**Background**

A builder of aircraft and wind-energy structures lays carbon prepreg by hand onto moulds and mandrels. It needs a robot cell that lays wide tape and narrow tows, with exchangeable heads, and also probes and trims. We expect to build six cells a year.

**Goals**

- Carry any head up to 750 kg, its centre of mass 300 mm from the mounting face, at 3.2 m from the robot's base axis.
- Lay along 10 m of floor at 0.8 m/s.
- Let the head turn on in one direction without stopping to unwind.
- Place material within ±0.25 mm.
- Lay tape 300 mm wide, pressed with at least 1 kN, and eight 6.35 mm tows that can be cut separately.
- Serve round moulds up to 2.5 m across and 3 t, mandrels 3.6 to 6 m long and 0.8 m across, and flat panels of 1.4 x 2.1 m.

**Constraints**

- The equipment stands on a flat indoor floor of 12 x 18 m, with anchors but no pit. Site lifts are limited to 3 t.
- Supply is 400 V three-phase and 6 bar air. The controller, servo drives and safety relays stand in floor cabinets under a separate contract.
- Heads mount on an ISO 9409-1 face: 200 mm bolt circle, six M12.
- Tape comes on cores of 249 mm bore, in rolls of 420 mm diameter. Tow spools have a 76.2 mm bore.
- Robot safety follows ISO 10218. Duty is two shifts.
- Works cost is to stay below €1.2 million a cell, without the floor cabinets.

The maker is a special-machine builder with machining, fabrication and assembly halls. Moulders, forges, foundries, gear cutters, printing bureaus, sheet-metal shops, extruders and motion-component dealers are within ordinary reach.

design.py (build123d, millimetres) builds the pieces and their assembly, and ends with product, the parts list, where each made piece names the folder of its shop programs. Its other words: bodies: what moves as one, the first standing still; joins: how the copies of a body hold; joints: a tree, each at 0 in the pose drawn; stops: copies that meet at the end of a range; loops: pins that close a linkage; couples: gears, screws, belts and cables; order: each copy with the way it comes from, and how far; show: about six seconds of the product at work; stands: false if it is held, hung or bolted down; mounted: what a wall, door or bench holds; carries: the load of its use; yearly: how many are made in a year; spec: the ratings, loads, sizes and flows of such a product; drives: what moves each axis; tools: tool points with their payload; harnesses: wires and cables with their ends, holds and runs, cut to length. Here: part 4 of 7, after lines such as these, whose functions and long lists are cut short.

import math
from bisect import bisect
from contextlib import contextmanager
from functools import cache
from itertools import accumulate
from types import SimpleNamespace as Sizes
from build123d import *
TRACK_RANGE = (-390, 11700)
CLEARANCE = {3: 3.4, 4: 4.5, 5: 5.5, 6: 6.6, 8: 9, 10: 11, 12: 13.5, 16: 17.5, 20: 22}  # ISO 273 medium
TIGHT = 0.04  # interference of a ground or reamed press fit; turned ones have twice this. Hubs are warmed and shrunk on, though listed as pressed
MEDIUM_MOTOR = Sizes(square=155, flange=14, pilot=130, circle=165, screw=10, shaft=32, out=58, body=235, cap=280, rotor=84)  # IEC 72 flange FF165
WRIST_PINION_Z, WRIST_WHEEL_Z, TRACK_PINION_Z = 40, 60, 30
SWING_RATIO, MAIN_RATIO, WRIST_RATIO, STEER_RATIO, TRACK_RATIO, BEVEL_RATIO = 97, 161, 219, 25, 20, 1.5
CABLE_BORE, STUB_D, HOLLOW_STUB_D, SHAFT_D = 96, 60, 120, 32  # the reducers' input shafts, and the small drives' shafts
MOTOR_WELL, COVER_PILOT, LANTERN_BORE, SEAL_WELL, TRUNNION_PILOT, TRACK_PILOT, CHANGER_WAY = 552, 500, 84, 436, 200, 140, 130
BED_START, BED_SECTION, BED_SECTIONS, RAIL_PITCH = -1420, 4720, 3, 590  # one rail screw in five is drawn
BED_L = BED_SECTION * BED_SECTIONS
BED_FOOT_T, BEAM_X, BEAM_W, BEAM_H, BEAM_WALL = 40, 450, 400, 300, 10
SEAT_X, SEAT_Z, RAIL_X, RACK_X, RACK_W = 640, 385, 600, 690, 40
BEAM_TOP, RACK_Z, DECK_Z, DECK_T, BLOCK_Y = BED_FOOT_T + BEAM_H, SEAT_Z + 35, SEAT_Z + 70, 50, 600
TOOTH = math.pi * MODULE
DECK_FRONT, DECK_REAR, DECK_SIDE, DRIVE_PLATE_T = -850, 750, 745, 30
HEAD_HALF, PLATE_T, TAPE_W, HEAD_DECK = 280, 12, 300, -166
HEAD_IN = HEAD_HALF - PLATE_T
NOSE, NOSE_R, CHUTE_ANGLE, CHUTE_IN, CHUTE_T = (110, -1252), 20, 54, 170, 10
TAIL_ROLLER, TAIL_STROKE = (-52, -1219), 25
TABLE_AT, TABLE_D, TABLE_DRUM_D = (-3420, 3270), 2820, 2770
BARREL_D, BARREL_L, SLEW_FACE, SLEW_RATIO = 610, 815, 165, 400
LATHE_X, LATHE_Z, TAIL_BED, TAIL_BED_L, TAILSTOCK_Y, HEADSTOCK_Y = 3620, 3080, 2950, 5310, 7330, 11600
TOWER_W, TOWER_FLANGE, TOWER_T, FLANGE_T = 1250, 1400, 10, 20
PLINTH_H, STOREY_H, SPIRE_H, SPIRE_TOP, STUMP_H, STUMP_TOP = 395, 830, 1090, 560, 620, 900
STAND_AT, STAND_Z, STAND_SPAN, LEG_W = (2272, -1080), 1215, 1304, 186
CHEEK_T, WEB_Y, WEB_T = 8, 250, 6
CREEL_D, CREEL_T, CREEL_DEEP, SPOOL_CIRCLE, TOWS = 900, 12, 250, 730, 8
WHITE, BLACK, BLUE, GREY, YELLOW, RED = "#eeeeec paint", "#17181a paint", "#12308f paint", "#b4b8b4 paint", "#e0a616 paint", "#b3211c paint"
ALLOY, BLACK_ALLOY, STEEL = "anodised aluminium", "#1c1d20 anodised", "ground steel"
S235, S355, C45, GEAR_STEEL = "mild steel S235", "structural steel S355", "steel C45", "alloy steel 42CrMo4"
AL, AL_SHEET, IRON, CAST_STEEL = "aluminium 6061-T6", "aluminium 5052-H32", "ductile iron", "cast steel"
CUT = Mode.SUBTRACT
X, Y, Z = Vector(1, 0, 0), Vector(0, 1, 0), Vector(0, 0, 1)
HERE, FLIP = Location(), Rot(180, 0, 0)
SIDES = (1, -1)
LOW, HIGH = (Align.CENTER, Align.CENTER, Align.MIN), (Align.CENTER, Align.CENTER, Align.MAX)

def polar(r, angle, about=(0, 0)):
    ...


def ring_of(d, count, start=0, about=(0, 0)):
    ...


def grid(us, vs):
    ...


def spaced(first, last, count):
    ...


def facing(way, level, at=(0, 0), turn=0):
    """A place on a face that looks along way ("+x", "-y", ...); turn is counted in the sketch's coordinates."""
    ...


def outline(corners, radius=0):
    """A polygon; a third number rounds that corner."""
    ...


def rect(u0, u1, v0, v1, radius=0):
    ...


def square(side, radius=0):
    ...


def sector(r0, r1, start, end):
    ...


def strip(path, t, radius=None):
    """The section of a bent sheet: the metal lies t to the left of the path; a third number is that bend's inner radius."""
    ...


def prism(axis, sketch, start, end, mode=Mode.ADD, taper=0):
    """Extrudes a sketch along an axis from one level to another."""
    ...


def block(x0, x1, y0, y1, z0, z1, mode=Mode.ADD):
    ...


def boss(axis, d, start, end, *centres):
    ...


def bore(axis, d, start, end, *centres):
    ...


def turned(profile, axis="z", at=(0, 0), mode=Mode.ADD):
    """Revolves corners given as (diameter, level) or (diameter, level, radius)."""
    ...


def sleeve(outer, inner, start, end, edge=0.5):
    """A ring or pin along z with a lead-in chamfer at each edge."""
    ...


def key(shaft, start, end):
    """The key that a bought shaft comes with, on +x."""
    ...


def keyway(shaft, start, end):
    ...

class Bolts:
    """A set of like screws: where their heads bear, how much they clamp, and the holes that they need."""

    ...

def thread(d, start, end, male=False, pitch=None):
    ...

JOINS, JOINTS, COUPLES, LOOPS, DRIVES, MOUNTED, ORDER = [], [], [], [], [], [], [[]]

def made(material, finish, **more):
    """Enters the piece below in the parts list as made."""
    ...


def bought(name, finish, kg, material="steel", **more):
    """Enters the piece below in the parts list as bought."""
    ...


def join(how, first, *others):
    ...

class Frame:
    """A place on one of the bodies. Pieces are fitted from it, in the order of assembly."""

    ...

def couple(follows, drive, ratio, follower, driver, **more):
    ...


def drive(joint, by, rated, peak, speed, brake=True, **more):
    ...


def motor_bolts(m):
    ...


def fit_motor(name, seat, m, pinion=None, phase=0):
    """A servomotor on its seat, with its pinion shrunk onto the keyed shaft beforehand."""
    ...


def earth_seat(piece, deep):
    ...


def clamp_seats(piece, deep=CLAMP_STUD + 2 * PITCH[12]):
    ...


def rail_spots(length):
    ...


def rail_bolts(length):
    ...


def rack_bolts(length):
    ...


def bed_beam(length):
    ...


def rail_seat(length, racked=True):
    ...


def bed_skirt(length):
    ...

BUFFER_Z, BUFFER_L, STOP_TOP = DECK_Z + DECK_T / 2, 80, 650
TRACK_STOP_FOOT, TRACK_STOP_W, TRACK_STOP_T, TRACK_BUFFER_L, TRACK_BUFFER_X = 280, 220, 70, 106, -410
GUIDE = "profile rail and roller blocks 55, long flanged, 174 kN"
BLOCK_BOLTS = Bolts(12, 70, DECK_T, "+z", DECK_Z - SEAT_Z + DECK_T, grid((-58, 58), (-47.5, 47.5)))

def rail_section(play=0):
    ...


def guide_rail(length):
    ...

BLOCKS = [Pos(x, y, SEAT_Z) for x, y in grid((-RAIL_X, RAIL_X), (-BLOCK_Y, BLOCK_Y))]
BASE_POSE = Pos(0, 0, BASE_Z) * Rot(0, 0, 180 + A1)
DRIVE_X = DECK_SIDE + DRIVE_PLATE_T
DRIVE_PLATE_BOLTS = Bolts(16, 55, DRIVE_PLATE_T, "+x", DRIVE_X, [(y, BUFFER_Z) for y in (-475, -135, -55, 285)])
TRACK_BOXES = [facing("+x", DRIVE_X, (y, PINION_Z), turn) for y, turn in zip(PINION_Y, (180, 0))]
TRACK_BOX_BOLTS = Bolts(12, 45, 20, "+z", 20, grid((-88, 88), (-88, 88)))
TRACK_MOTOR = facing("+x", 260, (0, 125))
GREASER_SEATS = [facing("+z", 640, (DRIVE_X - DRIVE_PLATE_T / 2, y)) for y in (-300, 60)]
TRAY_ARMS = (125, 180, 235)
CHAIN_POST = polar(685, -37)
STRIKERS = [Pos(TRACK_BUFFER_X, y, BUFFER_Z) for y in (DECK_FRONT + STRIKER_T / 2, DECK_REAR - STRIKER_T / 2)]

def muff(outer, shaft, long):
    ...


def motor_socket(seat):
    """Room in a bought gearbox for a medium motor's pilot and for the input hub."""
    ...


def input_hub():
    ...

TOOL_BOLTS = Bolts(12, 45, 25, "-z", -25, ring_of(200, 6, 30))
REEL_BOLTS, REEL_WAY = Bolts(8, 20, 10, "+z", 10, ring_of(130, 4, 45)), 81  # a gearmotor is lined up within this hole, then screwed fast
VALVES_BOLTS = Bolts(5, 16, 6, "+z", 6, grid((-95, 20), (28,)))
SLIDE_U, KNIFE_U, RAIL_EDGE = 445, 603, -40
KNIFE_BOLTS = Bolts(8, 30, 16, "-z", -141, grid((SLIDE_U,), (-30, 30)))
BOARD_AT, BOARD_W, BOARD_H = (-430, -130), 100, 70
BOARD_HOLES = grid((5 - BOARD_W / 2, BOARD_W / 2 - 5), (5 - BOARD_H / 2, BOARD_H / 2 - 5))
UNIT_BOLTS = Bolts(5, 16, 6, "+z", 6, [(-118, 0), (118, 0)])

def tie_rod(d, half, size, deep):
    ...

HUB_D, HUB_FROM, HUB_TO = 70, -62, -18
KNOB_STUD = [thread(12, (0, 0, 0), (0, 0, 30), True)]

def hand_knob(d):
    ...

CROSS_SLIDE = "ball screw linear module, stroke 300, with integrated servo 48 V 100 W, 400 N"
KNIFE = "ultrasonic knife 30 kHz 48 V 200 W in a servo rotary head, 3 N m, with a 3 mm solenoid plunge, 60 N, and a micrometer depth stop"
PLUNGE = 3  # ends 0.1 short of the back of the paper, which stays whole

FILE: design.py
@bought(CROSS_SLIDE, BLACK_ALLOY, 0.7, "aluminium", threads=KNIFE_BOLTS.threads())
def make_cross_slide_carriage():
    with BuildPart() as runner:
        block(SLIDE_U - 45, SLIDE_U + 45, -50, 50, -125, -60)
        block(SLIDE_U - 35.05, SLIDE_U + 35.05, -50, 50, -105.05, -60, CUT)
        KNIFE_BOLTS.tap()
    return runner.part

@bought(KNIFE, "#3b3d40 paint", 7, "aluminium")
def make_knife_head():
    with BuildPart() as case:
        turned([(0, -75), (150, -75), (150, -110), (205, -110), (205, -185, 6), (170, -185), (170, -205), (215, -205), (215, -250, 6), (110, -250), (100, -305, 8), (0, -305)], at=(KNIFE_U, 0))
        block(SLIDE_U - 20, KNIFE_U - 60, -48, 48, -141, -125)
        boss("z", 22, -275, -250, *ring_of(165, 6, 0, (KNIFE_U, 0)))
        bore("z", 50.1, -200, -75, (KNIFE_U, 0))
        KNIFE_BOLTS.clear()
    return case.part


@bought(KNIFE, STEEL, 0.5)
def make_knife_quill():
    with BuildPart() as quill:
        turned([(0, -199.8), (50, -199.8), (50, -72), (40.1, -72), (40.1, -190), (0, -190)])
    return quill.part


@bought(KNIFE, "stainless steel", 0.8)
def make_knife():
    tip = -NOSE_R - 0.1 - PLUNGE
    with BuildPart() as horn:
        turned([(0, -189.9), (40, -189.9), (40, -70), (16, -44), (0, -44)])
        prism("z", outline([(-6, 0), (-3, -0.5), (3, -0.5), (6, 0), (3, 0.5), (-3, 0.5)]), -45, tip)  # bevelled to cut both ways
    return horn.part


TAIL_CYLINDER = f"guided air cylinder 40 x {TAIL_STROKE} with spring return, 6 bar, 650 N"
CYLINDER_W = 50
TAIL_BOLTS = [Bolts(8, 30, 12, way, side * (HEAD_IN - CYLINDER_W + 12), [TAIL_ROLLER]) for way, side in (("-y", -1), ("+y", 1))]
CYLINDER_HOLES = [(x, -985 - TAIL_ROLLER[1]) for x in (-25, 45)]


@bought(TAIL_CYLINDER, "aluminium", 2.2, "aluminium", threads=[thread(8, (x, -CYLINDER_W / 2, z), (x, CYLINDER_W / 2, z)) for x, z in CYLINDER_HOLES])
def make_tail_cylinder():
    with BuildPart() as body:
        prism("y", outline([(-90, 52), (62, 52), (62, 250), (-42, 250), (-42, 160), (-90, 160)], 4), -CYLINDER_W / 2, CYLINDER_W / 2)
        bore("z", 16.1, 52, 150, (-40, 0), (0, 0), (40, 0))
        bore("z", 40.1, 110 - TAIL_STROKE, 130)
        bore("y", 8, -CYLINDER_W / 2, CYLINDER_W / 2, *CYLINDER_HOLES)
    return body.part


@bought(TAIL_CYLINDER, "steel", 0.8)
def make_tail_cylinder_rod():
    with BuildPart() as yoke:
        block(-55, 55, -CYLINDER_W / 2, CYLINDER_W / 2, 38, 50)
        prism("y", outline([(-40, 40), (-16, -18, 14), (16, -18, 14), (40, 40)]), CYLINDER_W / 2 - 12, CYLINDER_W / 2)
        boss("z", 16, 50, 130, (-40, 0), (0, 0), (40, 0))
        boss("z", 40, 110, 130)
        bore("y", 9, 0, CYLINDER_W / 2)
    return yoke.part


@made(C45, "steel")
def make_tail_axle():
    return tie_rod(17, HEAD_IN - CYLINDER_W, 8, 22)


def axle_sleeve(room):
    """Keeps a roller's bearing from the cheek beside it."""
    with BuildPart() as tube:
        boss("z", 21.3, 0.3, room)
        bore("z", 17.3, 0, room)
    return tube.part


@made(S235, "blackened steel")
def make_tail_sleeve():
    return axle_sleeve(HEAD_IN - CYLINDER_W - TAPE_W / 2 - 5)


def soft_roller(half, seat=34.9):
    with BuildPart() as roller:
        turned([(seat, -half), (76, -half), (80, 2 - half), (80, half - 2), (76, half), (seat, half), (seat, half - 10), (29, half - 10), (29, 10 - half), (seat, 10 - half)])
    return roller.part


@made("acetal (POM)", "#9c2420 plastic")
def make_tail_roller():
    return soft_roller(TAPE_W / 2 + 5)


# ---- Under the lids
@bought("valve terminal, four 5/2 solenoid valves 24 V 0.1 A", "aluminium", 1.4, "aluminium")
def make_valve_terminal():
    with BuildPart() as valves:
        prism("z", rect(-140, 165, -8, 40, 4), 0, 36)
        prism("z", rect(-100, 30, -50, -8, 4), 0, 30)
        boss("z", 16, 36, 44, *grid((60, 88, 116, 144), (16,)))
        VALVES_BOLTS.clear(sunk=30)
    return valves.part


def deck_unit(deep, high):
    with BuildPart() as unit:
        block(-128, 128, -20, 20, 0, 6)
        prism("z", rect(-108, 108, -deep / 2, deep / 2, 3), 0, high)
        UNIT_BOLTS.clear()
    return unit.part


@bought("enclosed power supply 3 x 400 V to 48 V 30 A and 24 V 5 A, each output fused", "aluminium", 3, "aluminium")
def make_head_supply():
    return deck_unit(130, 100)


@bought("head controller (PLC) 24 V 0.5 A with bus couplers and five 48 V outputs fused at 8 A", "#4b555c plastic", 1.2, "PC")
def make_head_controller():
    return deck_unit(120, 80)


@bought("air manifold with five pressure regulators", "aluminium", 0.9, "aluminium")
def make_air_manifold():
    return deck_unit(50, 36)


@made("FR4", "#1d6b35 plastic")
def make_valve_board():
    with BuildPart() as board:
        block(-BOARD_W / 2, BOARD_W / 2, -BOARD_H / 2, BOARD_H / 2, 0, 1.6)
        bore("z", 3.2, 0, 1.6, *BOARD_HOLES)
    return board.part


@bought("hexagon standoff M3 x 12, male and female", "brass", 0.003, "brass", threads=[thread(3, (0, 0, 0), (0, 0, -6), True), thread(3, (0, 0, 12), (0, 0, 4))])
def make_standoff():
    with BuildPart() as post:
        prism("z", outline(ring_of(6.35, 6)), 0, 12)
        boss("z", 3, -6, 0)
        bore("z", 3, 4, 12)
    return post.part


# ======================================================================== rotary table and mandrel rotator; both have the same drive
SLEW_DRIVE = f"slewing gearbox 1100 with two planetary pre-stages, {SLEW_RATIO}:1, 15 kN m"
SLEW_BOLTS = Bolts(16, 70, 40, "+z", 40, ring_of(500, 8))
SLEW_OUT_BOLTS = Bolts(16, 45, FLANGE_T, "+z", SLEW_FACE + FLANGE_T, ring_of(760, 8))
SLEW_STAGES = [facing("-z", 0, polar(450, a), a + 90) for a in (52, 128)]
SLEW_MOTOR = Pos(0, 0, 260)


@bought(SLEW_DRIVE, WHITE, 520)
def make_slew_drive():
    with BuildPart() as case:
        turned([(0, 0), (1100, 0), (1100, 140, 12), (860.2, 140), (860.2, 99.9), (659.8, 99.9), (659.8, 140), (0, 140)])
        with Locations(*SLEW_STAGES):
            Cylinder(19.05, 131, align=HIGH, mode=CUT)
        SLEW_BOLTS.clear(sunk=100)
    return case.part


@bought(SLEW_DRIVE, "steel", 120, threads=SLEW_OUT_BOLTS.threads())
def make_slew_drive_output():
    with BuildPart() as ring:
        sleeve(860, 660, 100, SLEW_FACE, 2)
        SLEW_OUT_BOLTS.tap()
    return ring.part


@bought(SLEW_DRIVE, RED, 45, threads=motor_bolts(MEDIUM_MOTOR).at(SLEW_MOTOR).threads())
def make_slew_drive_stage():
    with BuildPart() as case:
        prism("z", square(256, 40), 0, 50)
        turned([(0, 50), (230, 50), (230, 170, 20), (170, 190), (170, 230), (0, 230)])
        prism("z", square(168, 12), 230, 260)
        motor_socket(SLEW_MOTOR)
        bore("z", 38.1, 0, 200)
    return case.part


@bought(SLEW_DRIVE, STEEL, 3)
def make_slew_drive_input():
    with BuildPart() as shaft:
        add(input_hub())
        turned([(0, -390), (38, -390), (38, -69.8), (50, -69.8), (50, -62), (0, -62)])
    return shaft.part


@made(S355, WHITE)
def make_barrel():
    with BuildPart() as tube:
        boss("z", BARREL_D, -40 - BARREL_L, -40)
        bore("z", BARREL_D - 24, -40 - BARREL_L, -40)
    return tube.part


@made(S355, WHITE)
def make_barrel_ring():
    with BuildPart() as ring:
        boss("z", BARREL_D + 20, -40, 0)
        bore("z", 430, -40, 0)
        SLEW_BOLTS.tap(through=40)
    return ring.part


# ---- Rotary table (origin on the floor)
TABLE_DRIVE = Pos(0, 0, FLANGE_T + BARREL_L + 40)
TABLE_Z = TABLE_DRIVE.position.Z + SLEW_FACE + FLANGE_T
TABLE_CONES = ring_of(2440, 2, 63)
CENTRE_BOLTS = Bolts(6, 16, 3, "+z", TABLE_Z + 33, ring_of(1520, 4, 20))
ARCH_W, ARCH_H, ARCHES = 200, 240, (-60, 0, 60)


def arch(wide, low, high):
    return outline([(-wide / 2, low), (wide / 2, low), (wide / 2, high, wide / 2 - 1), (-wide / 2, high, wide / 2 - 1)])


@made(S235, BLUE)
def make_table_floor():
    with BuildPart() as floor:
        boss("z", TABLE_D + 50, 0, FLANGE_T)
        for a in range(0, 360, 60):
            prism("z", sector(620, 1280, a + 8, a + 52), 0, FLANGE_T, CUT)
        bore("z", 22, 0, FLANGE_T, *ring_of(TABLE_D - 14, 48))  # for the floor anchors
        clamp_seats("Table floor", FLANGE_T)
    return floor.part


@made(S235, BLUE)
def make_drum_half():
    with BuildPart() as shell:
        prism("z", sector(TABLE_DRUM_D / 2 - 4, TABLE_DRUM_D / 2, -90, 90), FLANGE_T, TABLE_Z - 20)
        for a in ARCHES:
            extrude((Rot(0, 0, a) * facing("+x", 0) * arch(ARCH_W, 70, 70 + ARCH_H)).faces(), amount=TABLE_D, mode=CUT)
    return shell.part


@made(S235, BLUE)
def make_table_skirt():
    with BuildPart() as band:
        prism("z", sector(TABLE_DRUM_D / 2 + 10, TABLE_DRUM_D / 2 + 14, -90, 90), TABLE_Z - 130, TABLE_Z)
    return band.part


@made(S355, "steel")
def make_table_hub():
    with BuildPart() as ring:
        boss("z", 1000, TABLE_Z - FLANGE_T, TABLE_Z)
        bore("z", 660, TABLE_Z - FLANGE_T, TABLE_Z)
        SLEW_OUT_BOLTS.at(TABLE_DRIVE).clear()
    return ring.part


@made(S355, "steel")
def make_table_top():
    with BuildPart() as top:
        boss("z", TABLE_D, TABLE_Z, TABLE_Z + 30)
        bore("z", 860, TABLE_Z, TABLE_Z + 30)
        bore("z", 16, TABLE_Z, TABLE_Z + 30, *ring_of(2440, 12, 63), *ring_of(1900, 12, 78))  # threads for the mould
        CENTRE_BOLTS.tap()
    return top.part


@made(S235, BLUE)
def make_table_centre():
    with BuildPart() as cover:
        boss("z", 1580, TABLE_Z + 30, TABLE_Z + 33)
        CENTRE_BOLTS.clear()
    return cover.part


@made(C45, "blackened steel", threads=[thread(16, (0, 0, -4), (0, 0, -20), True)])
def make_locating_cone():
    with BuildPart() as cone:
        turned([(0, -20), (13, -20), (16, -18.5), (16, -4), (13, -4), (13, 0), (100, 0), (100, 20), (44, 130), (0, 130)])
    return cone.part


# ---- Towers: each storey is four walls between two flanges
QUARTERS = [Rot(0, 0, a) for a in (0, 90, 180, 270)]
EDGE_BOLTS = Bolts(16, 40, FLANGE_T, "+z", FLANGE_T, [(x, 35 - TOWER_FLANGE / 2) for x in (-620, -60, 560)])
FLANGE_BOLTS = EDGE_BOLTS.at(*QUARTERS)
TOWER_IN = TOWER_W / 2 - TOWER_T
HATCH_W, HATCH_H = 340, 440
HATCH_BOLTS = Bolts(6, 12, 3, "+z", 3, grid((15 - HATCH_W / 2, HATCH_W / 2 - 15), (15 - HATCH_H / 2, HATCH_H / 2 - 15)))
STOREY_HATCHES, SPIRE_HATCHES = [Pos(0, 240, TOWER_T) * Rot(0, 0, 90)], [Pos(0, v, TOWER_T) for v in (330, 850)]


def lean(high, top):
    """Of a wall that narrows to top, in radians."""
    return math.atan2((TOWER_W - top) / 2, high)


def tower_wall(high, top=TOWER_W, hatches=(), opening=None):
    """Lies flat with its foot on x; four of them meet at their inner edges and are welded in the open corners."""
    angle = lean(high, top)
    slant = (high - TOWER_T * math.sin(angle)) / math.cos(angle)
    half = TOWER_IN - slant * math.sin(angle)
    with BuildPart() as wall:
        prism("z", outline([(-TOWER_IN, 0), (TOWER_IN, 0), (half, slant), (-half, slant)]), 0, TOWER_T)
        for seat in hatches:
            extrude((seat * rect(30 - HATCH_W / 2, HATCH_W / 2 - 30, 30 - HATCH_H / 2, HATCH_H / 2 - 30, 20)).faces(), amount=-TOWER_T, mode=CUT)
            HATCH_BOLTS.at(seat).tap(through=TOWER_T)
        if opening:
            prism("z", opening, 0, TOWER_T, CUT)
    return wall.part


@made(S235, WHITE)
def make_plinth_wall():
    return tower_wall(PLINTH_H, opening=arch(100, 20, 150))


@made(S235, WHITE)
def make_storey_wall():
    return tower_wall(STOREY_H)


@made(S235, WHITE)
def make_storey_front():
    return tower_wall(STOREY_H, hatches=STOREY_HATCHES)


@made(S235, WHITE)
def make_spire_wall():
    return tower_wall(SPIRE_H, SPIRE_TOP)


@made(S235, WHITE)
def make_spire_front():
    return tower_wall(SPIRE_H, SPIRE_TOP, SPIRE_HATCHES)


@made(S235, WHITE)
def make_stump_wall():
    return tower_wall(STUMP_H, STUMP_TOP)


@made(S235, WHITE)
def make_tower_hatch():
    with BuildPart() as hatch:
        prism("z", rect(-HATCH_W / 2, HATCH_W / 2, -HATCH_H / 2, HATCH_H / 2, 10), 0, 3)
        HATCH_BOLTS.clear()
    return hatch.part


@made(S235, WHITE)
def make_tower_flange():  # turned over, its tapped holes lie under the next one's clearance holes
    with BuildPart() as flange:
        prism("z", square(TOWER_FLANGE, 20), 0, FLANGE_T)
        prism("z", square(TOWER_W - 100, 40), 0, FLANGE_T, CUT)
        FLANGE_BOLTS.clear()
        FLANGE_BOLTS.at(FLIP).tap(through=FLANGE_T)
    return flange.part


SLED_T = 30
SLED_BLOCKS = [Pos(x, y, SEAT_Z) for x, y in grid((-RAIL_X, RAIL_X), (-480, 480))]
SLED_BOLTS = Bolts(12, 45, SLED_T, places=BLOCK_BOLTS.at(Pos(0, 0, SLED_T - DECK_T)).places).at(*SLED_BLOCKS)
BRAKE_BOLTS = Bolts(12, 45, SLED_T, "+z", DECK_Z - SEAT_Z + SLED_T, [(58, -25), (58, 25)])


@made(S355, WHITE)
def make_tailstock_sled():
    with BuildPart() as sled:
        prism("z", square(TOWER_FLANGE, 20), DECK_Z, DECK_Z + SLED_T)
        prism("z", square(900, 60), DECK_Z, DECK_Z + SLED_T, CUT)
        SLED_BOLTS.clear()
        BRAKE_BOLTS.at(Pos(RAIL_X, 0, SEAT_Z)).clear()
        TAIL_TOW_BOLTS.tap()
    return sled.part


@bought("spring-applied rail clamp 55, 5 kN, with hand release", "blackened steel", 4, threads=BRAKE_BOLTS.threads())
def make_rail_clamp():
    with BuildPart() as clamp:
        block(-75, 75, -45, 45, 11, DECK_Z - SEAT_Z)
        boss("x", 30, 75, 125, (0, 35))
        prism("y", rail_section(), -45, 45, CUT)
        BRAKE_BOLTS.tap()
    return clamp.part


@made(S355, BLUE)
def make_short_bed_beam():
    return bed_beam(TAIL_BED_L)


@made(S355, BLUE)
def make_short_rail_seat():
    return rail_seat(TAIL_BED_L, racked=False)


@made(S235, BLUE)
def make_short_bed_skirt():
    return bed_skirt(TAIL_BED_L)


COVER_Z, TAIL_CHAIN_X = BEAM_TOP + 6, 205
TAIL_CHAIN_BOLTS = Bolts(5, 10, 4, "+z", COVER_Z + 4, [(TAIL_CHAIN_X + x, 1700) for x in (-20, 20)])
TAIL_TOW_BOLTS = Bolts(6, 16, 6, "+z", DECK_Z + SLED_T + 6, [(TAIL_CHAIN_X + x, -670) for x in (-20, 20)])


@made(S235, BLUE)
def make_bed_cover():
    with BuildPart() as cover:
        block(-300, 300, 0, TAIL_BED_L, BEAM_TOP, COVER_Z)
        TAIL_CHAIN_BOLTS.tap(through=6)
    return cover.part


@made(S355, "steel")
def make_index_bar():  # its holes mark the mandrels' lengths; the rail clamp holds the tailstock there
    with BuildPart() as bar:
        block(-30, 30, 0, TAIL_BED_L, COVER_Z, COVER_Z + 30)
        bore("z", 14, COVER_Z, COVER_Z + 30, *[(0, y) for y in rail_spots(TAIL_BED_L)])
    return bar.part


TAIL_CHAIN = "energy chain 70 x 40, bend radius 75"


@bought(TAIL_CHAIN, "black plastic", 3, "PA6-GF30")
def make_tail_chain():
    x, end = TAIL_CHAIN_X, TAIL_CHAIN_BOLTS.places[0].position.Y
    with BuildPart() as chain:
        block(x - 44, x + 44, end - 30, TAILSTOCK_Y - TAIL_BED - 860, COVER_Z, COVER_Z + 40)
        block(x - 35.5, x + 35.5, end - 30, TAIL_BED_L, COVER_Z + 10, COVER_Z + 40, CUT)
        with Locations(*[(x, end + 60 * k, COVER_Z) for k in range(1, 30)]):
            Box(60, 36, 20, mode=CUT)
        TAIL_CHAIN_BOLTS.clear(sunk=6)
    return chain.part


@bought(TAIL_CHAIN, "black plastic", 0.6, "PA6-GF30")
def make_tail_chain_bend():
    x, sled_top, nose = TAIL_CHAIN_X, DECK_Z + SLED_T, -TOWER_FLANGE / 2 - 160
    r = (sled_top + 40 - COVER_Z - 10.2) / 2
    with BuildPart() as chain:
        prism("x", Pos(nose, sled_top + 40 - r) * sector(r - 40, r, 90, 270), x - 35, x + 35)
        block(x - 35, x + 35, nose, -TOWER_W / 2 - 10, sled_top, sled_top + 40)
        TAIL_TOW_BOLTS.clear(sunk=34)
    return chain.part


@bought(GUIDE, STEEL, 86, "bearing steel")
def make_short_guide_rail():
    return guide_rail(TAIL_BED_L)


# ---- Tailstock's spindle (origin on the rotator's axis)
SPIRE_Z = DECK_Z + SLED_T + PLINTH_H + STOREY_H + 4 * FLANGE_T + SPIRE_H - LATHE_Z
QUILL = "tailstock spindle unit 160 on taper roller bearings, 50 kN, with two quill clamps"
QUILL_BOLTS = Bolts(16, 55, 25, "+z", SPIRE_Z + 55, grid((-230, 230), (-40, 200)))
FACEPLATE_BOLTS = Bolts(16, 55, 30, "+y", 370, ring_of(200, 4, 45))


@made(S355, WHITE)
def make_spire_cap():
    with BuildPart() as cap:
        prism("z", square(SPIRE_TOP + 40, 20), SPIRE_Z, SPIRE_Z + 30)
        QUILL_BOLTS.tap(through=30)
    return cap.part


@bought(QUILL, WHITE, 190, "cast iron")
def make_quill_housing():
    with BuildPart() as housing:
        prism("z", square(SPIRE_TOP, 20), SPIRE_Z + 30, SPIRE_Z + 55)
        prism("y", outline([(-142, SPIRE_Z + 30), (142, SPIRE_Z + 30), (142, 110, 12), (-142, 110, 12)]), -300, 280)
        bore("y", 160.1, -200, 280)
        QUILL_BOLTS.clear()
    return housing.part


@bought(QUILL, BLACK, 14)
def make_quill_clamp():
    with BuildPart() as clamp:
        prism("y", rect(-80, 80, 0, 175, 24), -275, -110)
        boss("y", 36, -290, -275, *grid((-38, 38), (45, 130)))
    return clamp.part


@bought(QUILL, STEEL, 95, threads=FACEPLATE_BOLTS.threads())
def make_quill():
    with BuildPart() as spindle:
        turned([(0, -199.8), (160, -199.8), (160, 295), (260, 295), (260, 340), (0, 340)], "y")
        FACEPLATE_BOLTS.tap()
    return spindle.part


@made(S355, WHITE)
def make_tail_faceplate():
    with BuildPart() as plate:
        boss("y", 520, 340, 370)
        bore("y", 22, 340, 370, *ring_of(470, 24))
        FACEPLATE_BOLTS.clear()
    return plate.part


# ---- Headstock (origin on the rotator's axis)
STUMP_Z = 2 * STOREY_H + 5 * FLANGE_T + STUMP_H - LATHE_Z
HEADSTOCK_DRIVE = facing("-y", -420)


@made(S355, WHITE)
def make_stump_cap():
    with BuildPart() as cap:
        prism("z", square(STUMP_TOP + 140, 20), STUMP_Z, STUMP_Z + 30)
        bore("z", 200, STUMP_Z, STUMP_Z + 30)
    return cap.part


@made(S355, WHITE)
def make_barrel_cradle():
    with BuildPart() as cradle:
        prism("y", outline([(-490, STUMP_Z + 30), (490, STUMP_Z + 30), (490, -300), (330, -100), (-330, -100), (-490, -300)]), -15, 15)
        bore("y", BARREL_D, -15, 15)
    return cradle.part


CROSS_BOLTS = Bolts(16, 55, 30, "+z", SLEW_FACE + 30, [polar(380, a) for a in (0, 180, 225, 315)])


@made(S355, GREY)
def make_cross_arm():  # drives the mandrel
    with BuildPart() as arm:
        prism("z", outline([(-910, 135), (-910, 95), (-300, -330, 30), (300, -330, 30), (910, 95), (910, 135)]), SLEW_FACE, SLEW_FACE + 30)
        for side in SIDES:
            prism("z", outline([(side * 440, 75), (side * 760, 75), (side * 440, -150)], 15), SLEW_FACE, SLEW_FACE + 30, CUT)
        prism("z", outline([(-320, 75), (320, 75), (220, -200), (-220, -200)], 20), SLEW_FACE, SLEW_FACE + 30, CUT)
        CROSS_BOLTS.clear()
    return arm.part


# ======================================================================== transfer stand (origin on the floor under its axis)
LEG = [(440, 0), (440, 290), (250, 520), (250, 1130), (90, 1330)]  # half of a leg's outline
LEG_IN = STAND_SPAN / 2
TRAY = [(-LEG_IN, 530), (-370, 420), (370, 420), (LEG_IN, 530)]
PIVOT_BOLTS = Bolts(10, 30, CHEEK_T, "+z", 0, ring_of(150, 4, 45))
STAND_BOX_BOLTS = Bolts(8, 20, WEB_T, "+y", WEB_T - WEB_Y, grid((-300, 300), (320,)))
PANEL_SEAT = facing("-y", -LEG[2][0], (0, 1050))
PANEL_BOLTS = Bolts(5, 16, 4, "-z", -4, [(0, -50), (0, 50)])
PANEL_BEACON, PANEL_STOP = facing("+y", 200, (20, 30)), Pos(0, 130, 70)
LEG_HATCH_BOLTS = Bolts(6, 10, 3, "-z", -CHEEK_T - 3, grid((-90, 90), (930, 1100, 1270)))
GRIPPER_BOLTS = Bolts(8, 30, 14, "+z", 74, [(0, -55), (0, 55)])


def leg_plate():
    prism("z", outline([*LEG, *[(-y, z) for y, z in LEG[::-1]]]), -CHEEK_T, 0)


@made(S235, BLUE)
def make_stand_cheek():
    with BuildPart() as cheek:
        leg_plate()
        prism("z", rect(-79, 79, 905, 1296, 16), -CHEEK_T, 0, CUT)  # the drive goes in through here
        LEG_HATCH_BOLTS.tap(through=CHEEK_T)
    return cheek.part


@made(S235, BLUE)
def make_leg_hatch():
    with BuildPart() as hatch:
        prism("z", rect(-101, 101, 885, 1314, 30), -CHEEK_T - 3, -CHEEK_T)
        LEG_HATCH_BOLTS.clear()
    return hatch.part


@made(S235, BLUE)
def make_anchor_foot():  # for an M20 floor anchor
    with BuildPart() as foot:
        prism("z", outline([(0, -40), (100, -40, 25), (100, 40, 25), (0, 40)]), 0, FLANGE_T)
        bore("z", CLEARANCE[20], 0, FLANGE_T, (60, 0))
    return foot.part


@made(S235, BLUE)
def make_pivot_cheek():
    with BuildPart() as cheek:
        leg_plate()
        bore("z", 100, -CHEEK_T, 0, (0, STAND_Z), (0, 320))
        PIVOT_BOLTS.at(Pos(0, STAND_Z, 0)).clear()
    return cheek.part


@made(S235, BLUE)
def make_stand_rim():
    half = LEG_W / 2 - CHEEK_T
    with BuildPart() as rim:
        prism("x", strip([(0, LEG[-1][1]), *[(-y, z) for y, z in LEG[::-1]]], 4), -half, half)
    return rim.part


@made(S235, BLUE)
def make_panel_rim():
    with BuildPart() as rim:
        add(make_stand_rim())
        PANEL_BOLTS.at(PANEL_SEAT).clear()
        bore("y", 30, -LEG[2][0], 4 - LEG[2][0], (0, PANEL_SEAT.position.Z))
    return rim.part


@made(S235, BLUE)
def make_stand_web():
    with BuildPart() as web:
        prism("y", outline([(LEG_IN, 200), (-LEG_IN, 200), *TRAY]), -WEB_Y, WEB_T - WEB_Y)
        bore("y", 110, -WEB_Y, WEB_T - WEB_Y, (0, 310))
        STAND_BOX_BOLTS.clear()
        earth_seat("Stand web", WEB_T)
    return web.part


@made(S235, BLUE)
def make_stand_tray():
    (x0, z0), (x1, z1) = TRAY[2:]
    edge = (x1 - 1, z1 - (z1 - z0) / (x1 - x0))
    with BuildPart() as tray:
        prism("y", strip([(-edge[0], edge[1]), *TRAY[1:3], edge], 4), -WEB_Y, WEB_Y)
    return tray.part


@bought("control box 750 x 380 x 150 with 48 V 15 A and 24 V 2 A supplies, fuses and safety relay", GREY, 24, threads=STAND_BOX_BOLTS.threads())
def make_stand_box():
    with BuildPart() as box:
        prism("y", rect(-373, 373, 62, 438, 4), -WEB_Y, -WEB_Y - 132)
        prism("y", rect(-375, 375, 60, 440, 6), -WEB_Y - 132, -WEB_Y - 150)
        boss("y", 28, -WEB_Y - 150, -WEB_Y - 156, (-280, 390), (280, 390))
        STAND_BOX_BOLTS.tap()
    return box.part


@bought("push-button station, six lit buttons 24 V 0.1 A", GREY, 0.9, "PC", threads=[*PANEL_BOLTS.threads(), thread(12, (20, 200, 30), (20, 178, 30)), thread(22, PANEL_STOP.position, PANEL_STOP.position - Z * 46, pitch=1.5)])
def make_button_panel():
    with BuildPart() as panel:
        prism("z", rect(-50, 50, -85, 200, 8), 0, 70)
        boss("z", 28, 70, 78, *grid((-22, 22), (-50, -5, 40)))
        bore("z", 22, 24, 70, (0, PANEL_STOP.position.Y))
        bore("y", 12, 178, 200, (20, 30))
        PANEL_BOLTS.tap()
    return panel.part


STAND_DRIVE = "servo worm gearmotor 48 V 400 W, self-locking, 400 N m, peak 700 N m, 5 rpm"
STAND_PIVOT = "flanged stub axle 60 on two ball bearings"


def pivot_case(motor):
    with BuildPart() as case:
        prism("z", square(150, 20), -CHEEK_T - 110, -CHEEK_T)
        sleeve(99.5, 0, -CHEEK_T - 1, 0)
        if motor:
            prism("y", Pos(0, -CHEEK_T - 60) * square(84, 16), -300, -70)
        bore("z", 70.1, -100, 0)
        PIVOT_BOLTS.tap()
    return case.part


def pivot_shaft():
    with BuildPart() as shaft:
        boss("z", 70, -99.8, 20)
        sleeve(60, 0, 0, 60, 1)
        key(STUB_D, 24, 56)
    return shaft.part


@bought(STAND_DRIVE, BLACK, 14, threads=PIVOT_BOLTS.threads())
def make_stand_drive():
    return pivot_case(motor=True)


@bought(STAND_DRIVE, STEEL, 4)
def make_stand_drive_shaft():
    return pivot_shaft()


@bought(STAND_PIVOT, BLACK, 8, threads=PIVOT_BOLTS.threads())
def make_stand_pivot():
    return pivot_case(motor=False)


@bought(STAND_PIVOT, STEEL, 4)
def make_stand_pivot_shaft():
    return pivot_shaft()


@made(AL, "aluminium")
def make_stand_jaw():
    with BuildPart() as jaw:
        prism("z", rect(-70, 70, -115, 115, 12), 20, 60)
        bore("z", STUB_D - 2 * TIGHT, 20, 60)
        keyway(STUB_D, 20, 60)
        GRIPPER_BOLTS.tap()
    return jaw.part


@bought("spring-closed dock clamp for a 50 bar, 5 kN, with hand release", "aluminium", 2.5, "aluminium")
def make_dock_gripper():
    with BuildPart() as gripper:
        prism("z", rect(-55, 55, -70, 70, 8), 60, 74)
        prism("z", rect(-55, 55, -44, 44, 8), 74, 130)
        block(-56, 56, -25, 25, 85, 130, CUT)
        GRIPPER_BOLTS.clear()
    return gripper.part


# ======================================================================== placement head (origin on the creel plate's face, z toward the nose)
CREEL_BACK = -CREEL_T - CREEL_DEEP
LANE_ANGLES = [quarter + a for quarter in (0, 90, 180, 270) for a in (27, 63)]
LANES = [Rot(0, 0, a) for a in LANE_ANGLES]
SPOOL_SEATS = [lane * facing("-z", -CREEL_T, (SPOOL_CIRCLE / 2, 0), 270) for lane in LANES]
DANCER_SEATS = [lane * Pos(228, 0, 0) for lane in LANES]
DANCER_BOLTS = Bolts(5, 16, 6, "+z", 6, [(0, -26), (0, 26)])
FILM_POSTS = [polar(400, a) for a in (45, 85.5, 94.5, 135, 225, 265.5, 274.5, 315)]
CREEL_TIES, CREEL_WAYS = ring_of(560, 4), [(-222, 10), (222, -10), (0, 170), (0, -170)]
TIE_BOLTS = [Bolts(8, 30, CREEL_T, "+z", 0, CREEL_TIES), Bolts(8, 30, 12, "-z", CREEL_BACK - 12, CREEL_TIES)]
CREEL_CHANGER, CREEL_SUPPLY = facing("-z", CREEL_BACK - 12), facing("-z", -CREEL_T)
THIN_TOOL_BOLTS = Bolts(12, 30, 12, places=TOOL_BOLTS.at(Pos(0, 0, 13)).places)
DOCK_BAR_BOLTS = Bolts(10, 30, CREEL_T, "-z", -CREEL_T, [(375, 0), (425, 0)])
FEED_IN, FEED_T, NOSE_Z = 80, 12, 530
FEED_FOOT_BOLTS = Bolts(6, 25, CREEL_T, "-z", -CREEL_T, [(FEED_IN + FEED_T / 2, y) for y in (-90, 90)])
TOW_FEED = facing("+x", FEED_IN + FEED_T, (62, 385), 180)
HALVES = [HERE, Rot(0, 0, 180)]


def cheek_bolts(size, length, spots):
    return Bolts(size, length, FEED_T, "+x", FEED_IN + FEED_T, spots)


WEDGE_BOLTS, NOSE_BOLT = cheek_bolts(6, 25, [(0, 200), (0, 290)]), cheek_bolts(8, 30, [(0, NOSE_Z)])
MODULE_BOLTS = cheek_bolts(6, 25, grid((-75, 75), (210, 270)))
HEATER_BOLTS = Bolts(6, 25, 10, "+z", 490, grid((-FEED_IN - FEED_T / 2, FEED_IN + FEED_T / 2), (95,)))


@made(AL, BLACK_ALLOY)
def make_creel_plate():
    with BuildPart() as plate:
        boss("z", CREEL_D, -CREEL_T, 0)
        bore("z", REEL_WAY, -CREEL_T, 0, *[polar(SPOOL_CIRCLE / 2, a) for a in LANE_ANGLES])
        bore("z", 50, -CREEL_T, 0, *CREEL_WAYS)
        earth_seat("Creel plate", CREEL_T)
        bore("z", 10, -CREEL_T, 0, *FILM_POSTS)
        for bolts in (REEL_BOLTS.at(*SPOOL_SEATS), DANCER_BOLTS.at(*DANCER_SEATS), UNIT_BOLTS.at(CREEL_SUPPLY)):
            bolts.tap(through=CREEL_T)
        for bolts in (TIE_BOLTS[0], DOCK_BAR_BOLTS.at(*HALVES), FEED_FOOT_BOLTS.at(*HALVES)):
            bolts.clear()
    return plate.part


@made(AL_SHEET, WHITE)
def make_creel_back():
    with BuildPart() as back:
        boss("z", CREEL_D + 10, CREEL_BACK - 12, CREEL_BACK)
        bore("z", CHANGER_WAY, CREEL_BACK - 12, CREEL_BACK)
        TIE_BOLTS[1].clear()
        THIN_TOOL_BOLTS.at(CREEL_CHANGER).clear()
    return back.part


@made(AL_SHEET, WHITE)
def make_creel_shell():
    with BuildPart() as shell:
        boss("z", CREEL_D + 10, CREEL_BACK, -2)
        bore("z", CREEL_D + 4, CREEL_BACK, -2)
    return shell.part


@bought("head controller with supply, 3 x 400 V to ten 48 V 8 A, two 24 V 2 A and one 400 V 6 A fused outputs with bus", "aluminium", 3.6, "aluminium")
def make_creel_controller():
    return deck_unit(130, 100)


@made(AL, ALLOY)
def make_creel_spacer():
    return tie_rod(30, CREEL_DEEP / 2, 8, 22)


@made(AL, BLACK_ALLOY)
def make_dock_bar():
    with BuildPart() as bar:
        block(350, LEG_IN - 86, -25, 25, 0, 50)
        DOCK_BAR_BOLTS.tap()
    return bar.part


SPOOL_FROM, SPOOL_END = -70, -325


@made(AL, BLACK_ALLOY)
def make_spool_spindle():  # for the 76.2 bore of a tow spool's core, which the ring and the knob squeeze against the shoulder
    with BuildPart() as spindle:
        turned([(HUB_D, HUB_TO), (96, HUB_TO), (96, SPOOL_FROM), (76, SPOOL_FROM), (76, SPOOL_END + 4), (72, SPOOL_END + 2), (0, SPOOL_END + 2), (0, HUB_FROM), (HUB_D, HUB_FROM)])
        bore("z", 12, SPOOL_END, SPOOL_END + 25)
    return spindle.part


@bought("spool of carbon prepreg tow 6.35 wide, on a 76.2 core", "#1b1b1d plastic", 5, "card", prop=True)
def make_tow_spool():
    with BuildPart() as spool:
        sleeve(136, 76.2, SPOOL_END, SPOOL_FROM, 3)
    return spool.part


@made("acetal (POM)", "white plastic")
def make_spool_ring():
    with BuildPart() as ring:
        sleeve(108, 0, -10, 0, 1)
        bore("z", CLEARANCE[12], -10, 0)
    return ring.part


@bought("hand knob 76 with stud M12 x 30 and locking patch", "black plastic", 0.1, "PA6-GF30", threads=KNOB_STUD)
def make_spool_knob():
    return hand_knob(76)


@made(C45, "steel", threads=[thread(10, (0, 0, -2), (0, 0, -12), True)])
def make_creel_post():
    with BuildPart() as post:
        turned([(0, -12), (8, -12), (10, -11), (10, -2), (7.7, -2), (7.7, 0), (20.7, 0), (20.7, 291), (36, 291), (36, 297), (0, 297)])
    return post.part


@made("PTFE", "#2c2d30 plastic")
def make_creel_roller():
    with BuildPart() as roller:
        boss("z", 46, 0.2, 290.8)
        bore("z", 21, 0, 291)
    return roller.part


DANCER = "sprung miniature slide, stroke 30, with urethane stops"


@bought(DANCER, "steel", 0.25)
def make_dancer_rail():
    with BuildPart() as rail:
        block(-42, 42, -33, 33, 0, 6)
        block(-42, 42, -8, 8, 6, 20)
        block(-35, 35, -8, 8, 14, 20, CUT)
        DANCER_BOLTS.clear()
    return rail.part


@bought(DANCER, "aluminium", 0.1, "aluminium", threads=[thread(10, (0, 0, 30), (0, 0, 15))])
def make_dancer_slide():
    with BuildPart() as runner:
        block(-20, 20, -18, 18, 7, 30)
        block(-20, 20, -8.05, 8.05, 7, 14.05, CUT)
        bore("z", 10, 15, 30)
    return runner.part


@made(AL, BLACK_ALLOY)
def make_feed_cheek():
    with BuildPart() as cheek:
        half = [(130, 0), (130, 480, 10), (32, 480, 10), (26, NOSE_Z + 22, 16)]
        prism("x", outline([*half, *[(-y, *rest) for y, *rest in half[::-1]]]), FEED_IN, FEED_IN + FEED_T)
        prism("x", rect(-90, 90, 40, 160, 16), FEED_IN, FEED_IN + FEED_T, CUT)
        bore("x", REEL_WAY, FEED_IN, FEED_IN + FEED_T, (TOW_FEED.position.Y, TOW_FEED.position.Z))
        for bolts in (WEDGE_BOLTS, NOSE_BOLT, MODULE_BOLTS):
            bolts.clear()
        REEL_BOLTS.at(TOW_FEED).tap(through=FEED_T)
        FEED_FOOT_BOLTS.tap()
        HEATER_BOLTS.at(*HALVES).tap()
    return cheek.part


@made(AL, "aluminium")
def make_guide_wedge():  # odd and even tows run down its two faces and merge at the roller
    with BuildPart() as wedge:
        prism("x", outline([(-31.8, 180), (31.8, 180), (31.8, 400), (3, NOSE_Z - 44), (-3, NOSE_Z - 44), (-31.8, 400)]), -FEED_IN, FEED_IN)
        WEDGE_BOLTS.at(*HALVES).tap()
    return wedge.part


@bought("four-lane air cylinder block with tow clamps, blades and bus valves, 24 V 0.4 A", "aluminium", 3, "aluminium", threads=[t for t in MODULE_BOLTS.at(*HALVES).threads() if t["from"][1] > 0])
def make_tow_module():
    with BuildPart() as module:
        prism("x", rect(32.2, 110, 190, 320, 6), -FEED_IN, FEED_IN)
        boss("y", 24, 110, 126, *grid(spaced(-48, 48, 4), (225, 285)))
        MODULE_BOLTS.at(*HALVES).tap()
    return module.part


@bought("urethane drive roller 60.3 x 110 on a keyed steel hub, bore 32", "#b9825a plastic", 1.2)
def make_tow_feed_roller():
    return muff(60.3, SHAFT_D, 110)


@made(C45, "steel")
def make_nose_axle():
    return tie_rod(17, FEED_IN, 8, 22)


@made(S235, "blackened steel")
def make_nose_sleeve():
    return axle_sleeve(6)


@made("PTFE", "#b9825a plastic")
def make_compaction_roller():
    return soft_roller(FEED_IN - 6)


HEATER = "infrared heater 400 V 3 kW with thermal cut-out"


@bought(HEATER, "aluminium", 2.4, "aluminium")
def make_heater():
    with BuildPart() as heater:
        block(-150, 150, 50, 195, 480, 545)
        block(-62, 62, 50, 195, 520, 545, CUT)
        with Locations(*[(x, y, 545) for x, y in grid((-128, 128), spaced(72, 173, 4))]):
            Box(20, 12, 16, mode=CUT)
        HEATER_BOLTS.clear(sunk=55)
    return heater.part


@bought(HEATER, "#7a5a44 plastic", 0.3, "glass")
def make_heater_lamps():
    with BuildPart() as lamps:
        block(-62, 62, 52, 193, 520, 530)
        boss("x", 18, -62, 62, *[(y, 532) for y in spaced(63, 182, 6)])
    return lamps.part


# ======================================================================== probe and knife head in its stand (origin on the floor at the stand's front)
PEDESTAL_W, PEDESTAL_L, PEDESTAL_H, POST_TOP, PROBE_Z = 830, 1320, 600, 1580, 1640
POSTS, TRESTLES, TRESTLE_X = [(-260, 150), (260, 150)], (800, 1280), 125
PROBE_TIES = grid((-190, 190), (-130, 130))
PROBE_BOLTS = Bolts(8, 20, 10, "-z", -10, ring_of(170, 4, 45))
GUARD_BOLTS = Bolts(6, 12, 2, "-z", -2, grid((-150, 150), (130,)))
PROBE_TIE_L = 150
PROBE_TIE_BOLTS = [Bolts(8, 30, 12, "-z", 0, PROBE_TIES), Bolts(8, 30, 12, "+z", 24 + PROBE_TIE_L, PROBE_TIES)]


@made(S235, BLUE)
def make_pedestal_end():
    with BuildPart() as end:
        prism("y", outline([(-PEDESTAL_W / 2, 0), (PEDESTAL_W / 2, 0), (PEDESTAL_W / 2, PEDESTAL_H, 10), (-PEDESTAL_W / 2, PEDESTAL_H, 10)]), -6, 0)
        prism("y", rect(150, 300, 125, 265, 6), -6, 0, CUT)
    return end.part


@made(S235, BLUE)
def make_pedestal_hood():
    x = PEDESTAL_W / 2
    with BuildPart() as hood:
        prism("y", strip([(x, 0), (x, PEDESTAL_H), (-x, PEDESTAL_H), (-x, 0)], 4), 0, PEDESTAL_L)
    return hood.part


def box_tube(axis, wide, high, start, end, wall=4):
    with BuildPart() as tube:
        prism(axis, rect(-wide / 2, wide / 2, -high / 2, high / 2, 2 * wall), start, end)
        prism(axis, rect(wall - wide / 2, wide / 2 - wall, wall - high / 2, high / 2 - wall, wall), start, end, CUT)
    return tube.part


@made(S235, BLUE)
def make_rest_post():
    return box_tube("z", 60, 60, PEDESTAL_H, POST_TOP)


@made(S235, BLUE)
def make_rest_rail():
    return box_tube("x", 60, 100, -465, 290)


@made(S235, BLUE)
def make_rest_yoke():
    with BuildPart() as yoke:
        half = [(300, 110, 10), (300, 330, 30)], [(220, 110, 10), (220, 220, 20), (160, 270, 20)]
        prism("z", outline([*half[0], *[(-x, *rest) for x, *rest in half[0][::-1] + half[1]], *half[1][::-1]]), POST_TOP, POST_TOP + 20)
        bore("z", 16, POST_TOP, POST_TOP + 20, *POSTS)
    return yoke.part

@made(C45, "blackened steel", threads=[thread(16, (0, 0, -4), (0, 0, -20), True)])
def make_rest_pin():
    with BuildPart() as pin:
        turned([(0, -20), (13, -20), (16, -18.5), (16, -4), (13, -4), (13, 0), (44, 0), (44, 95), (14, 135), (0, 135)])
    return pin.part


@made(S235, BLUE)
def make_trestle():
    with BuildPart() as plate:
        half = [(280, PEDESTAL_H), (280, 780), (45, 1400), (45, PROBE_Z), (20, PROBE_Z), (20, PROBE_Z + 14), (10, PROBE_Z + 40)]  # the horn locates the head
        prism("y", outline([*half, *[(-x, z) for x, z in half[::-1]]]), -10, 10)
    return plate.part


@made(AL, "aluminium")
def make_probe_deck():
    with BuildPart() as deck:
        prism("z", rect(-225, 225, -270, 270, 20), 0, 12)
        bore("z", 50, 0, 12)
        with Locations(*[(0, y - sum(TRESTLES) / 2, 0) for y in TRESTLES]):
            Box(41, 23, 24, mode=CUT)
        earth_seat("Probe deck", 12)
        PROBE_TIE_BOLTS[0].clear()
        for bolts in (PROBE_BOLTS, GUARD_BOLTS):
            bolts.tap(through=12)
    return deck.part


@made(AL, ALLOY)
def make_probe_spacer():
    return tie_rod(30, PROBE_TIE_L / 2, 8, 22)


@made(AL, BLACK_ALLOY)
def make_probe_crown():
    top = 24 + PROBE_TIE_L
    with BuildPart() as crown:
        prism("z", rect(-210, 210, -150, 150, 20), top - 12, top)
        bore("z", CHANGER_WAY, top - 12, top)
        PROBE_TIE_BOLTS[1].clear()
        THIN_TOOL_BOLTS.at(Pos(0, 0, top)).clear()
    return crown.part


@made(AL_SHEET, GREY)
def make_probe_guard():
    with BuildPart() as guard:
        prism("x", strip([(170, -290), (170, 0), (105, 0)], 2, 3), -178, 178)
        GUARD_BOLTS.clear()
    return guard.part


@bought("ultrasonic knife, its generator and a touch probe in one body, 400 V 200 W, fused", "blackened steel", 16)
def make_probe_spindle():
    with BuildPart() as body:
        turned([(0, 0), (200, 0), (200, -10), (140, -10), (140, -330), (90, -380), (90, -520), (40, -560), (8, -570), (8, -660), (0, -664)])
        PROBE_BOLTS.clear()
    return body.part


# ======================================================================== flat table (origin on the floor)
BENCH_W, BENCH_L, BENCH_Z = 1550, 2400, 875
BENCH_LEGS = grid((-680, 680), (-1050, 1050))
BENCH_JOISTS = spaced(-1050, 1050, 7)  # they bear the boards under the laying head
BENCH_BOLTS = Bolts(8, 30, 22, "+z", BENCH_Z + 22, [(0, -450), (0, 450)])
BENCH_BOARDS = [Pos(0, side * BENCH_L / 4, 0) for side in SIDES]


@made(S235, BLUE)
def make_bench_leg():
    return box_tube("z", 100, 100, 0, BENCH_Z - 150, 5)


@made(S235, BLUE)
def make_bench_beam():
    with BuildPart() as beam:
        add(box_tube("y", 100, 150, 50 - BENCH_L / 2, BENCH_L / 2 - 50, 8))
        BENCH_BOLTS.at(Pos(0, 0, 75 - BENCH_Z)).at(*BENCH_BOARDS).tap(through=8)
    return beam.part


@made(S235, BLUE)
def make_bench_tie():
    return box_tube("x", 100, 100, -630, 630, 5)


@made("MDF", "#d9cdb0 paint")
def make_bench_top():
    with BuildPart() as top:
        block(-BENCH_W / 2, BENCH_W / 2, -BENCH_L / 4, BENCH_L / 4, BENCH_Z, BENCH_Z + 22)
        BENCH_BOLTS.at(Pos(-680, 0, 0), Pos(680, 0, 0)).clear()
    return top.part


# ======================================================================== putting it together
ground = Frame("ground", HERE)


def fit_bed(start, length, kind=""):
    """One welded length of bed, from the frame's origin along y."""
    name = lambda piece: (kind + piece).capitalize()
    halves = [HERE, Pos(0, length, 0) * Rot(0, 0, 180)]
    feet = start.put_all("Bed foot", [Pos(0, y, 0) for y in spaced(100, length - 100, 4)])
    MOUNTED.extend(feet)
    if not kind:
        start.put("Trough", weld=feet)
    beams = [start.put(name("bed beam"), half * Pos(BEAM_X, 0, BED_FOOT_T), weld=feet) for half in halves]
    seats = []
    for half, beam in zip(halves, beams):
        seats.append(start.put(name("rail seat"), half * Pos(SEAT_X, 0, SEAT_Z), weld=beam))
        start.at(half).put(name("bed skirt"), HERE, X * 300, weld=beam)
    return beams, seats


def fit_bed_end(end, beams, inset, seats=None):
    """Caps on both beams, and a buffer on the one toward -x; the frame looks along the bed. The track's stops are welded to a rail seat too."""
    for side, beam in zip(SIDES, beams):
        end.put("Beam cap", Pos(side * BEAM_X, 0, BED_FOOT_T), Y * -100, weld=beam)
    stop, buffer, x = ("Track stop", "Track buffer", TRACK_BUFFER_X) if seats else ("Stop block", "Buffer", -BEAM_X)
    x *= end.way(X)[0]
    end.put(stop, Pos(x, inset, 0), weld=[pair[x < 0] for pair in (beams, seats) if pair])
    return end.put(buffer, facing("+y", inset, (x, BUFFER_Z)), Y * 100)


def fit_guides(start, rail, length, sled, blocks, *more):
    for x in (-RAIL_X, RAIL_X):
        start.step([start.copy(rail, Pos(x, 0, SEAT_Z))])
        start.screw(rail_bolts(length).at(Pos(x, 0, SEAT_Z)))
    sled.step([*(sled.copy("Guide block", place) for place in blocks), *more], Y * -(sled.spot()[1] - start.spot()[1] + 1000))


def fit_in_panel(seat, thick, *pieces):
    """Goes in from the front; behind a panel it takes a ring nut."""
    first, *_ = seat.step([seat.copy(piece) for piece in pieces], Z * 80)
    if thick:
        seat.put("Panel nut", Pos(0, 0, -thick), Z * -50)
    return first


# ---- Track
(near_beams, near_seats), *_, (far_beams, far_seats) = [fit_bed(ground.at(Pos(0, BED_START + k * BED_SECTION, 0)), BED_SECTION) for k in range(BED_SECTIONS)]
near_buffer = fit_bed_end(ground.at(Pos(0, BED_START, 0)), near_beams, DECK_FRONT + TRACK_RANGE[0] - TRACK_BUFFER_L - BED_START, near_seats)
far_buffer = fit_bed_end(ground.at(Pos(0, BED_START + BED_L, 0) * Rot(0, 0, 180)), far_beams[::-1], BED_START + BED_L - DECK_REAR - TRACK_RANGE[1] - TRACK_BUFFER_L, far_seats[::-1])
STOPS = [{"joint": "track", "at": at, "between": pair} for at, pair in zip(TRACK_RANGE, (["Striker-1", near_buffer], ["Striker-2", far_buffer]))]
carriage = ground.joint("track", Pos(RAIL_X, 0, DECK_Z - 30), Y, TRACK_RANGE, "slide", "carriage").at(Pos(-RAIL_X, 0, 30 - DECK_Z))
fit_guides(ground.at(Pos(0, BED_START, 0)), "Guide rail", BED_L, carriage, BLOCKS)
rack = ground.put("Rack", Pos(RACK_X, BED_START, SEAT_Z), X * 200)
ground.screw(rack_bolts(BED_L).at(Pos(RACK_X, BED_START, SEAT_Z)))

with carriage.group("carriage", Z * 700):
    deck = carriage.put("Carriage deck")
    carriage.put_all("Striker", STRIKERS, weld=deck)
    riser = carriage.put("Riser", weld=deck)
    carriage.put_all("Riser gusset", [Rot(0, 0, a) for a in (30, 150, 210, 330)], Z * 500, weld=[deck, riser])
    carriage.put("Riser ring", BASE_POSE, weld=riser)
    carriage.put_all("Cabinet post", [Pos(side * 300, 0, 0) for side in SIDES], weld=deck)
    carriage.put("Chain post", Pos(*CHAIN_POST, 0), weld=deck)
    arms = [carriage.at(Rot(0, 0, a)).put("Tray arm", HERE, X * 400, weld=riser) for a in TRAY_ARMS]
    carriage.put("Tray rim", weld=carriage.put("Tray floor", weld=arms))
for place in BLOCKS:
    carriage.screw(BLOCK_BOLTS.at(place), via=[X * place.position.X])
carriage.put("Drive plate", HERE, X * 200)
carriage.screw(DRIVE_PLATE_BOLTS)
carriage.put_all("Greaser", GREASER_SEATS)
track_motors = []
for k, (seat, side) in enumerate(zip(TRACK_BOXES, SIDES), 1):
    box = carriage.at(seat)
    axle = box.joint(f"track pinion {k}", Rot(0, 0, side * 90))
    with box.group(f"track drive {k}", Z * 400):
        _, output, hub = box.step([box.copy("Track gearbox"), axle.copy("Track gearbox output"), Frame(f"track motor {k}", box.place).copy("Track gearbox input", TRACK_MOTOR * Rot(0, 0, side * 90))])
        pinion = axle.put("Track pinion", Pos(0, 0, RACK_X - DRIVE_X), Z * -100, press=output)
        track_motors.append(fit_motor(f"track motor {k}", box.at(TRACK_MOTOR * Rot(0, 0, side * 90)), MEDIUM_MOTOR))
    box.screw(TRACK_BOX_BOLTS)
    join("press", hub, track_motors[-1].rotor)  # the gearbox's keyed clamping hub
    couple(f"track pinion {k}", "track", -360 / (TOOTH * TRACK_PINION_Z), pinion, rack, unit=True)
    couple(f"track motor {k}", f"track pinion {k}", TRACK_RATIO, hub, output, unit=True)
drive("track", track_motors[0].pair, 14000, 30000, 1000)  # 2 x 24 N m x 20 x 0.9 on a radius of 60; both motors drive, one is named
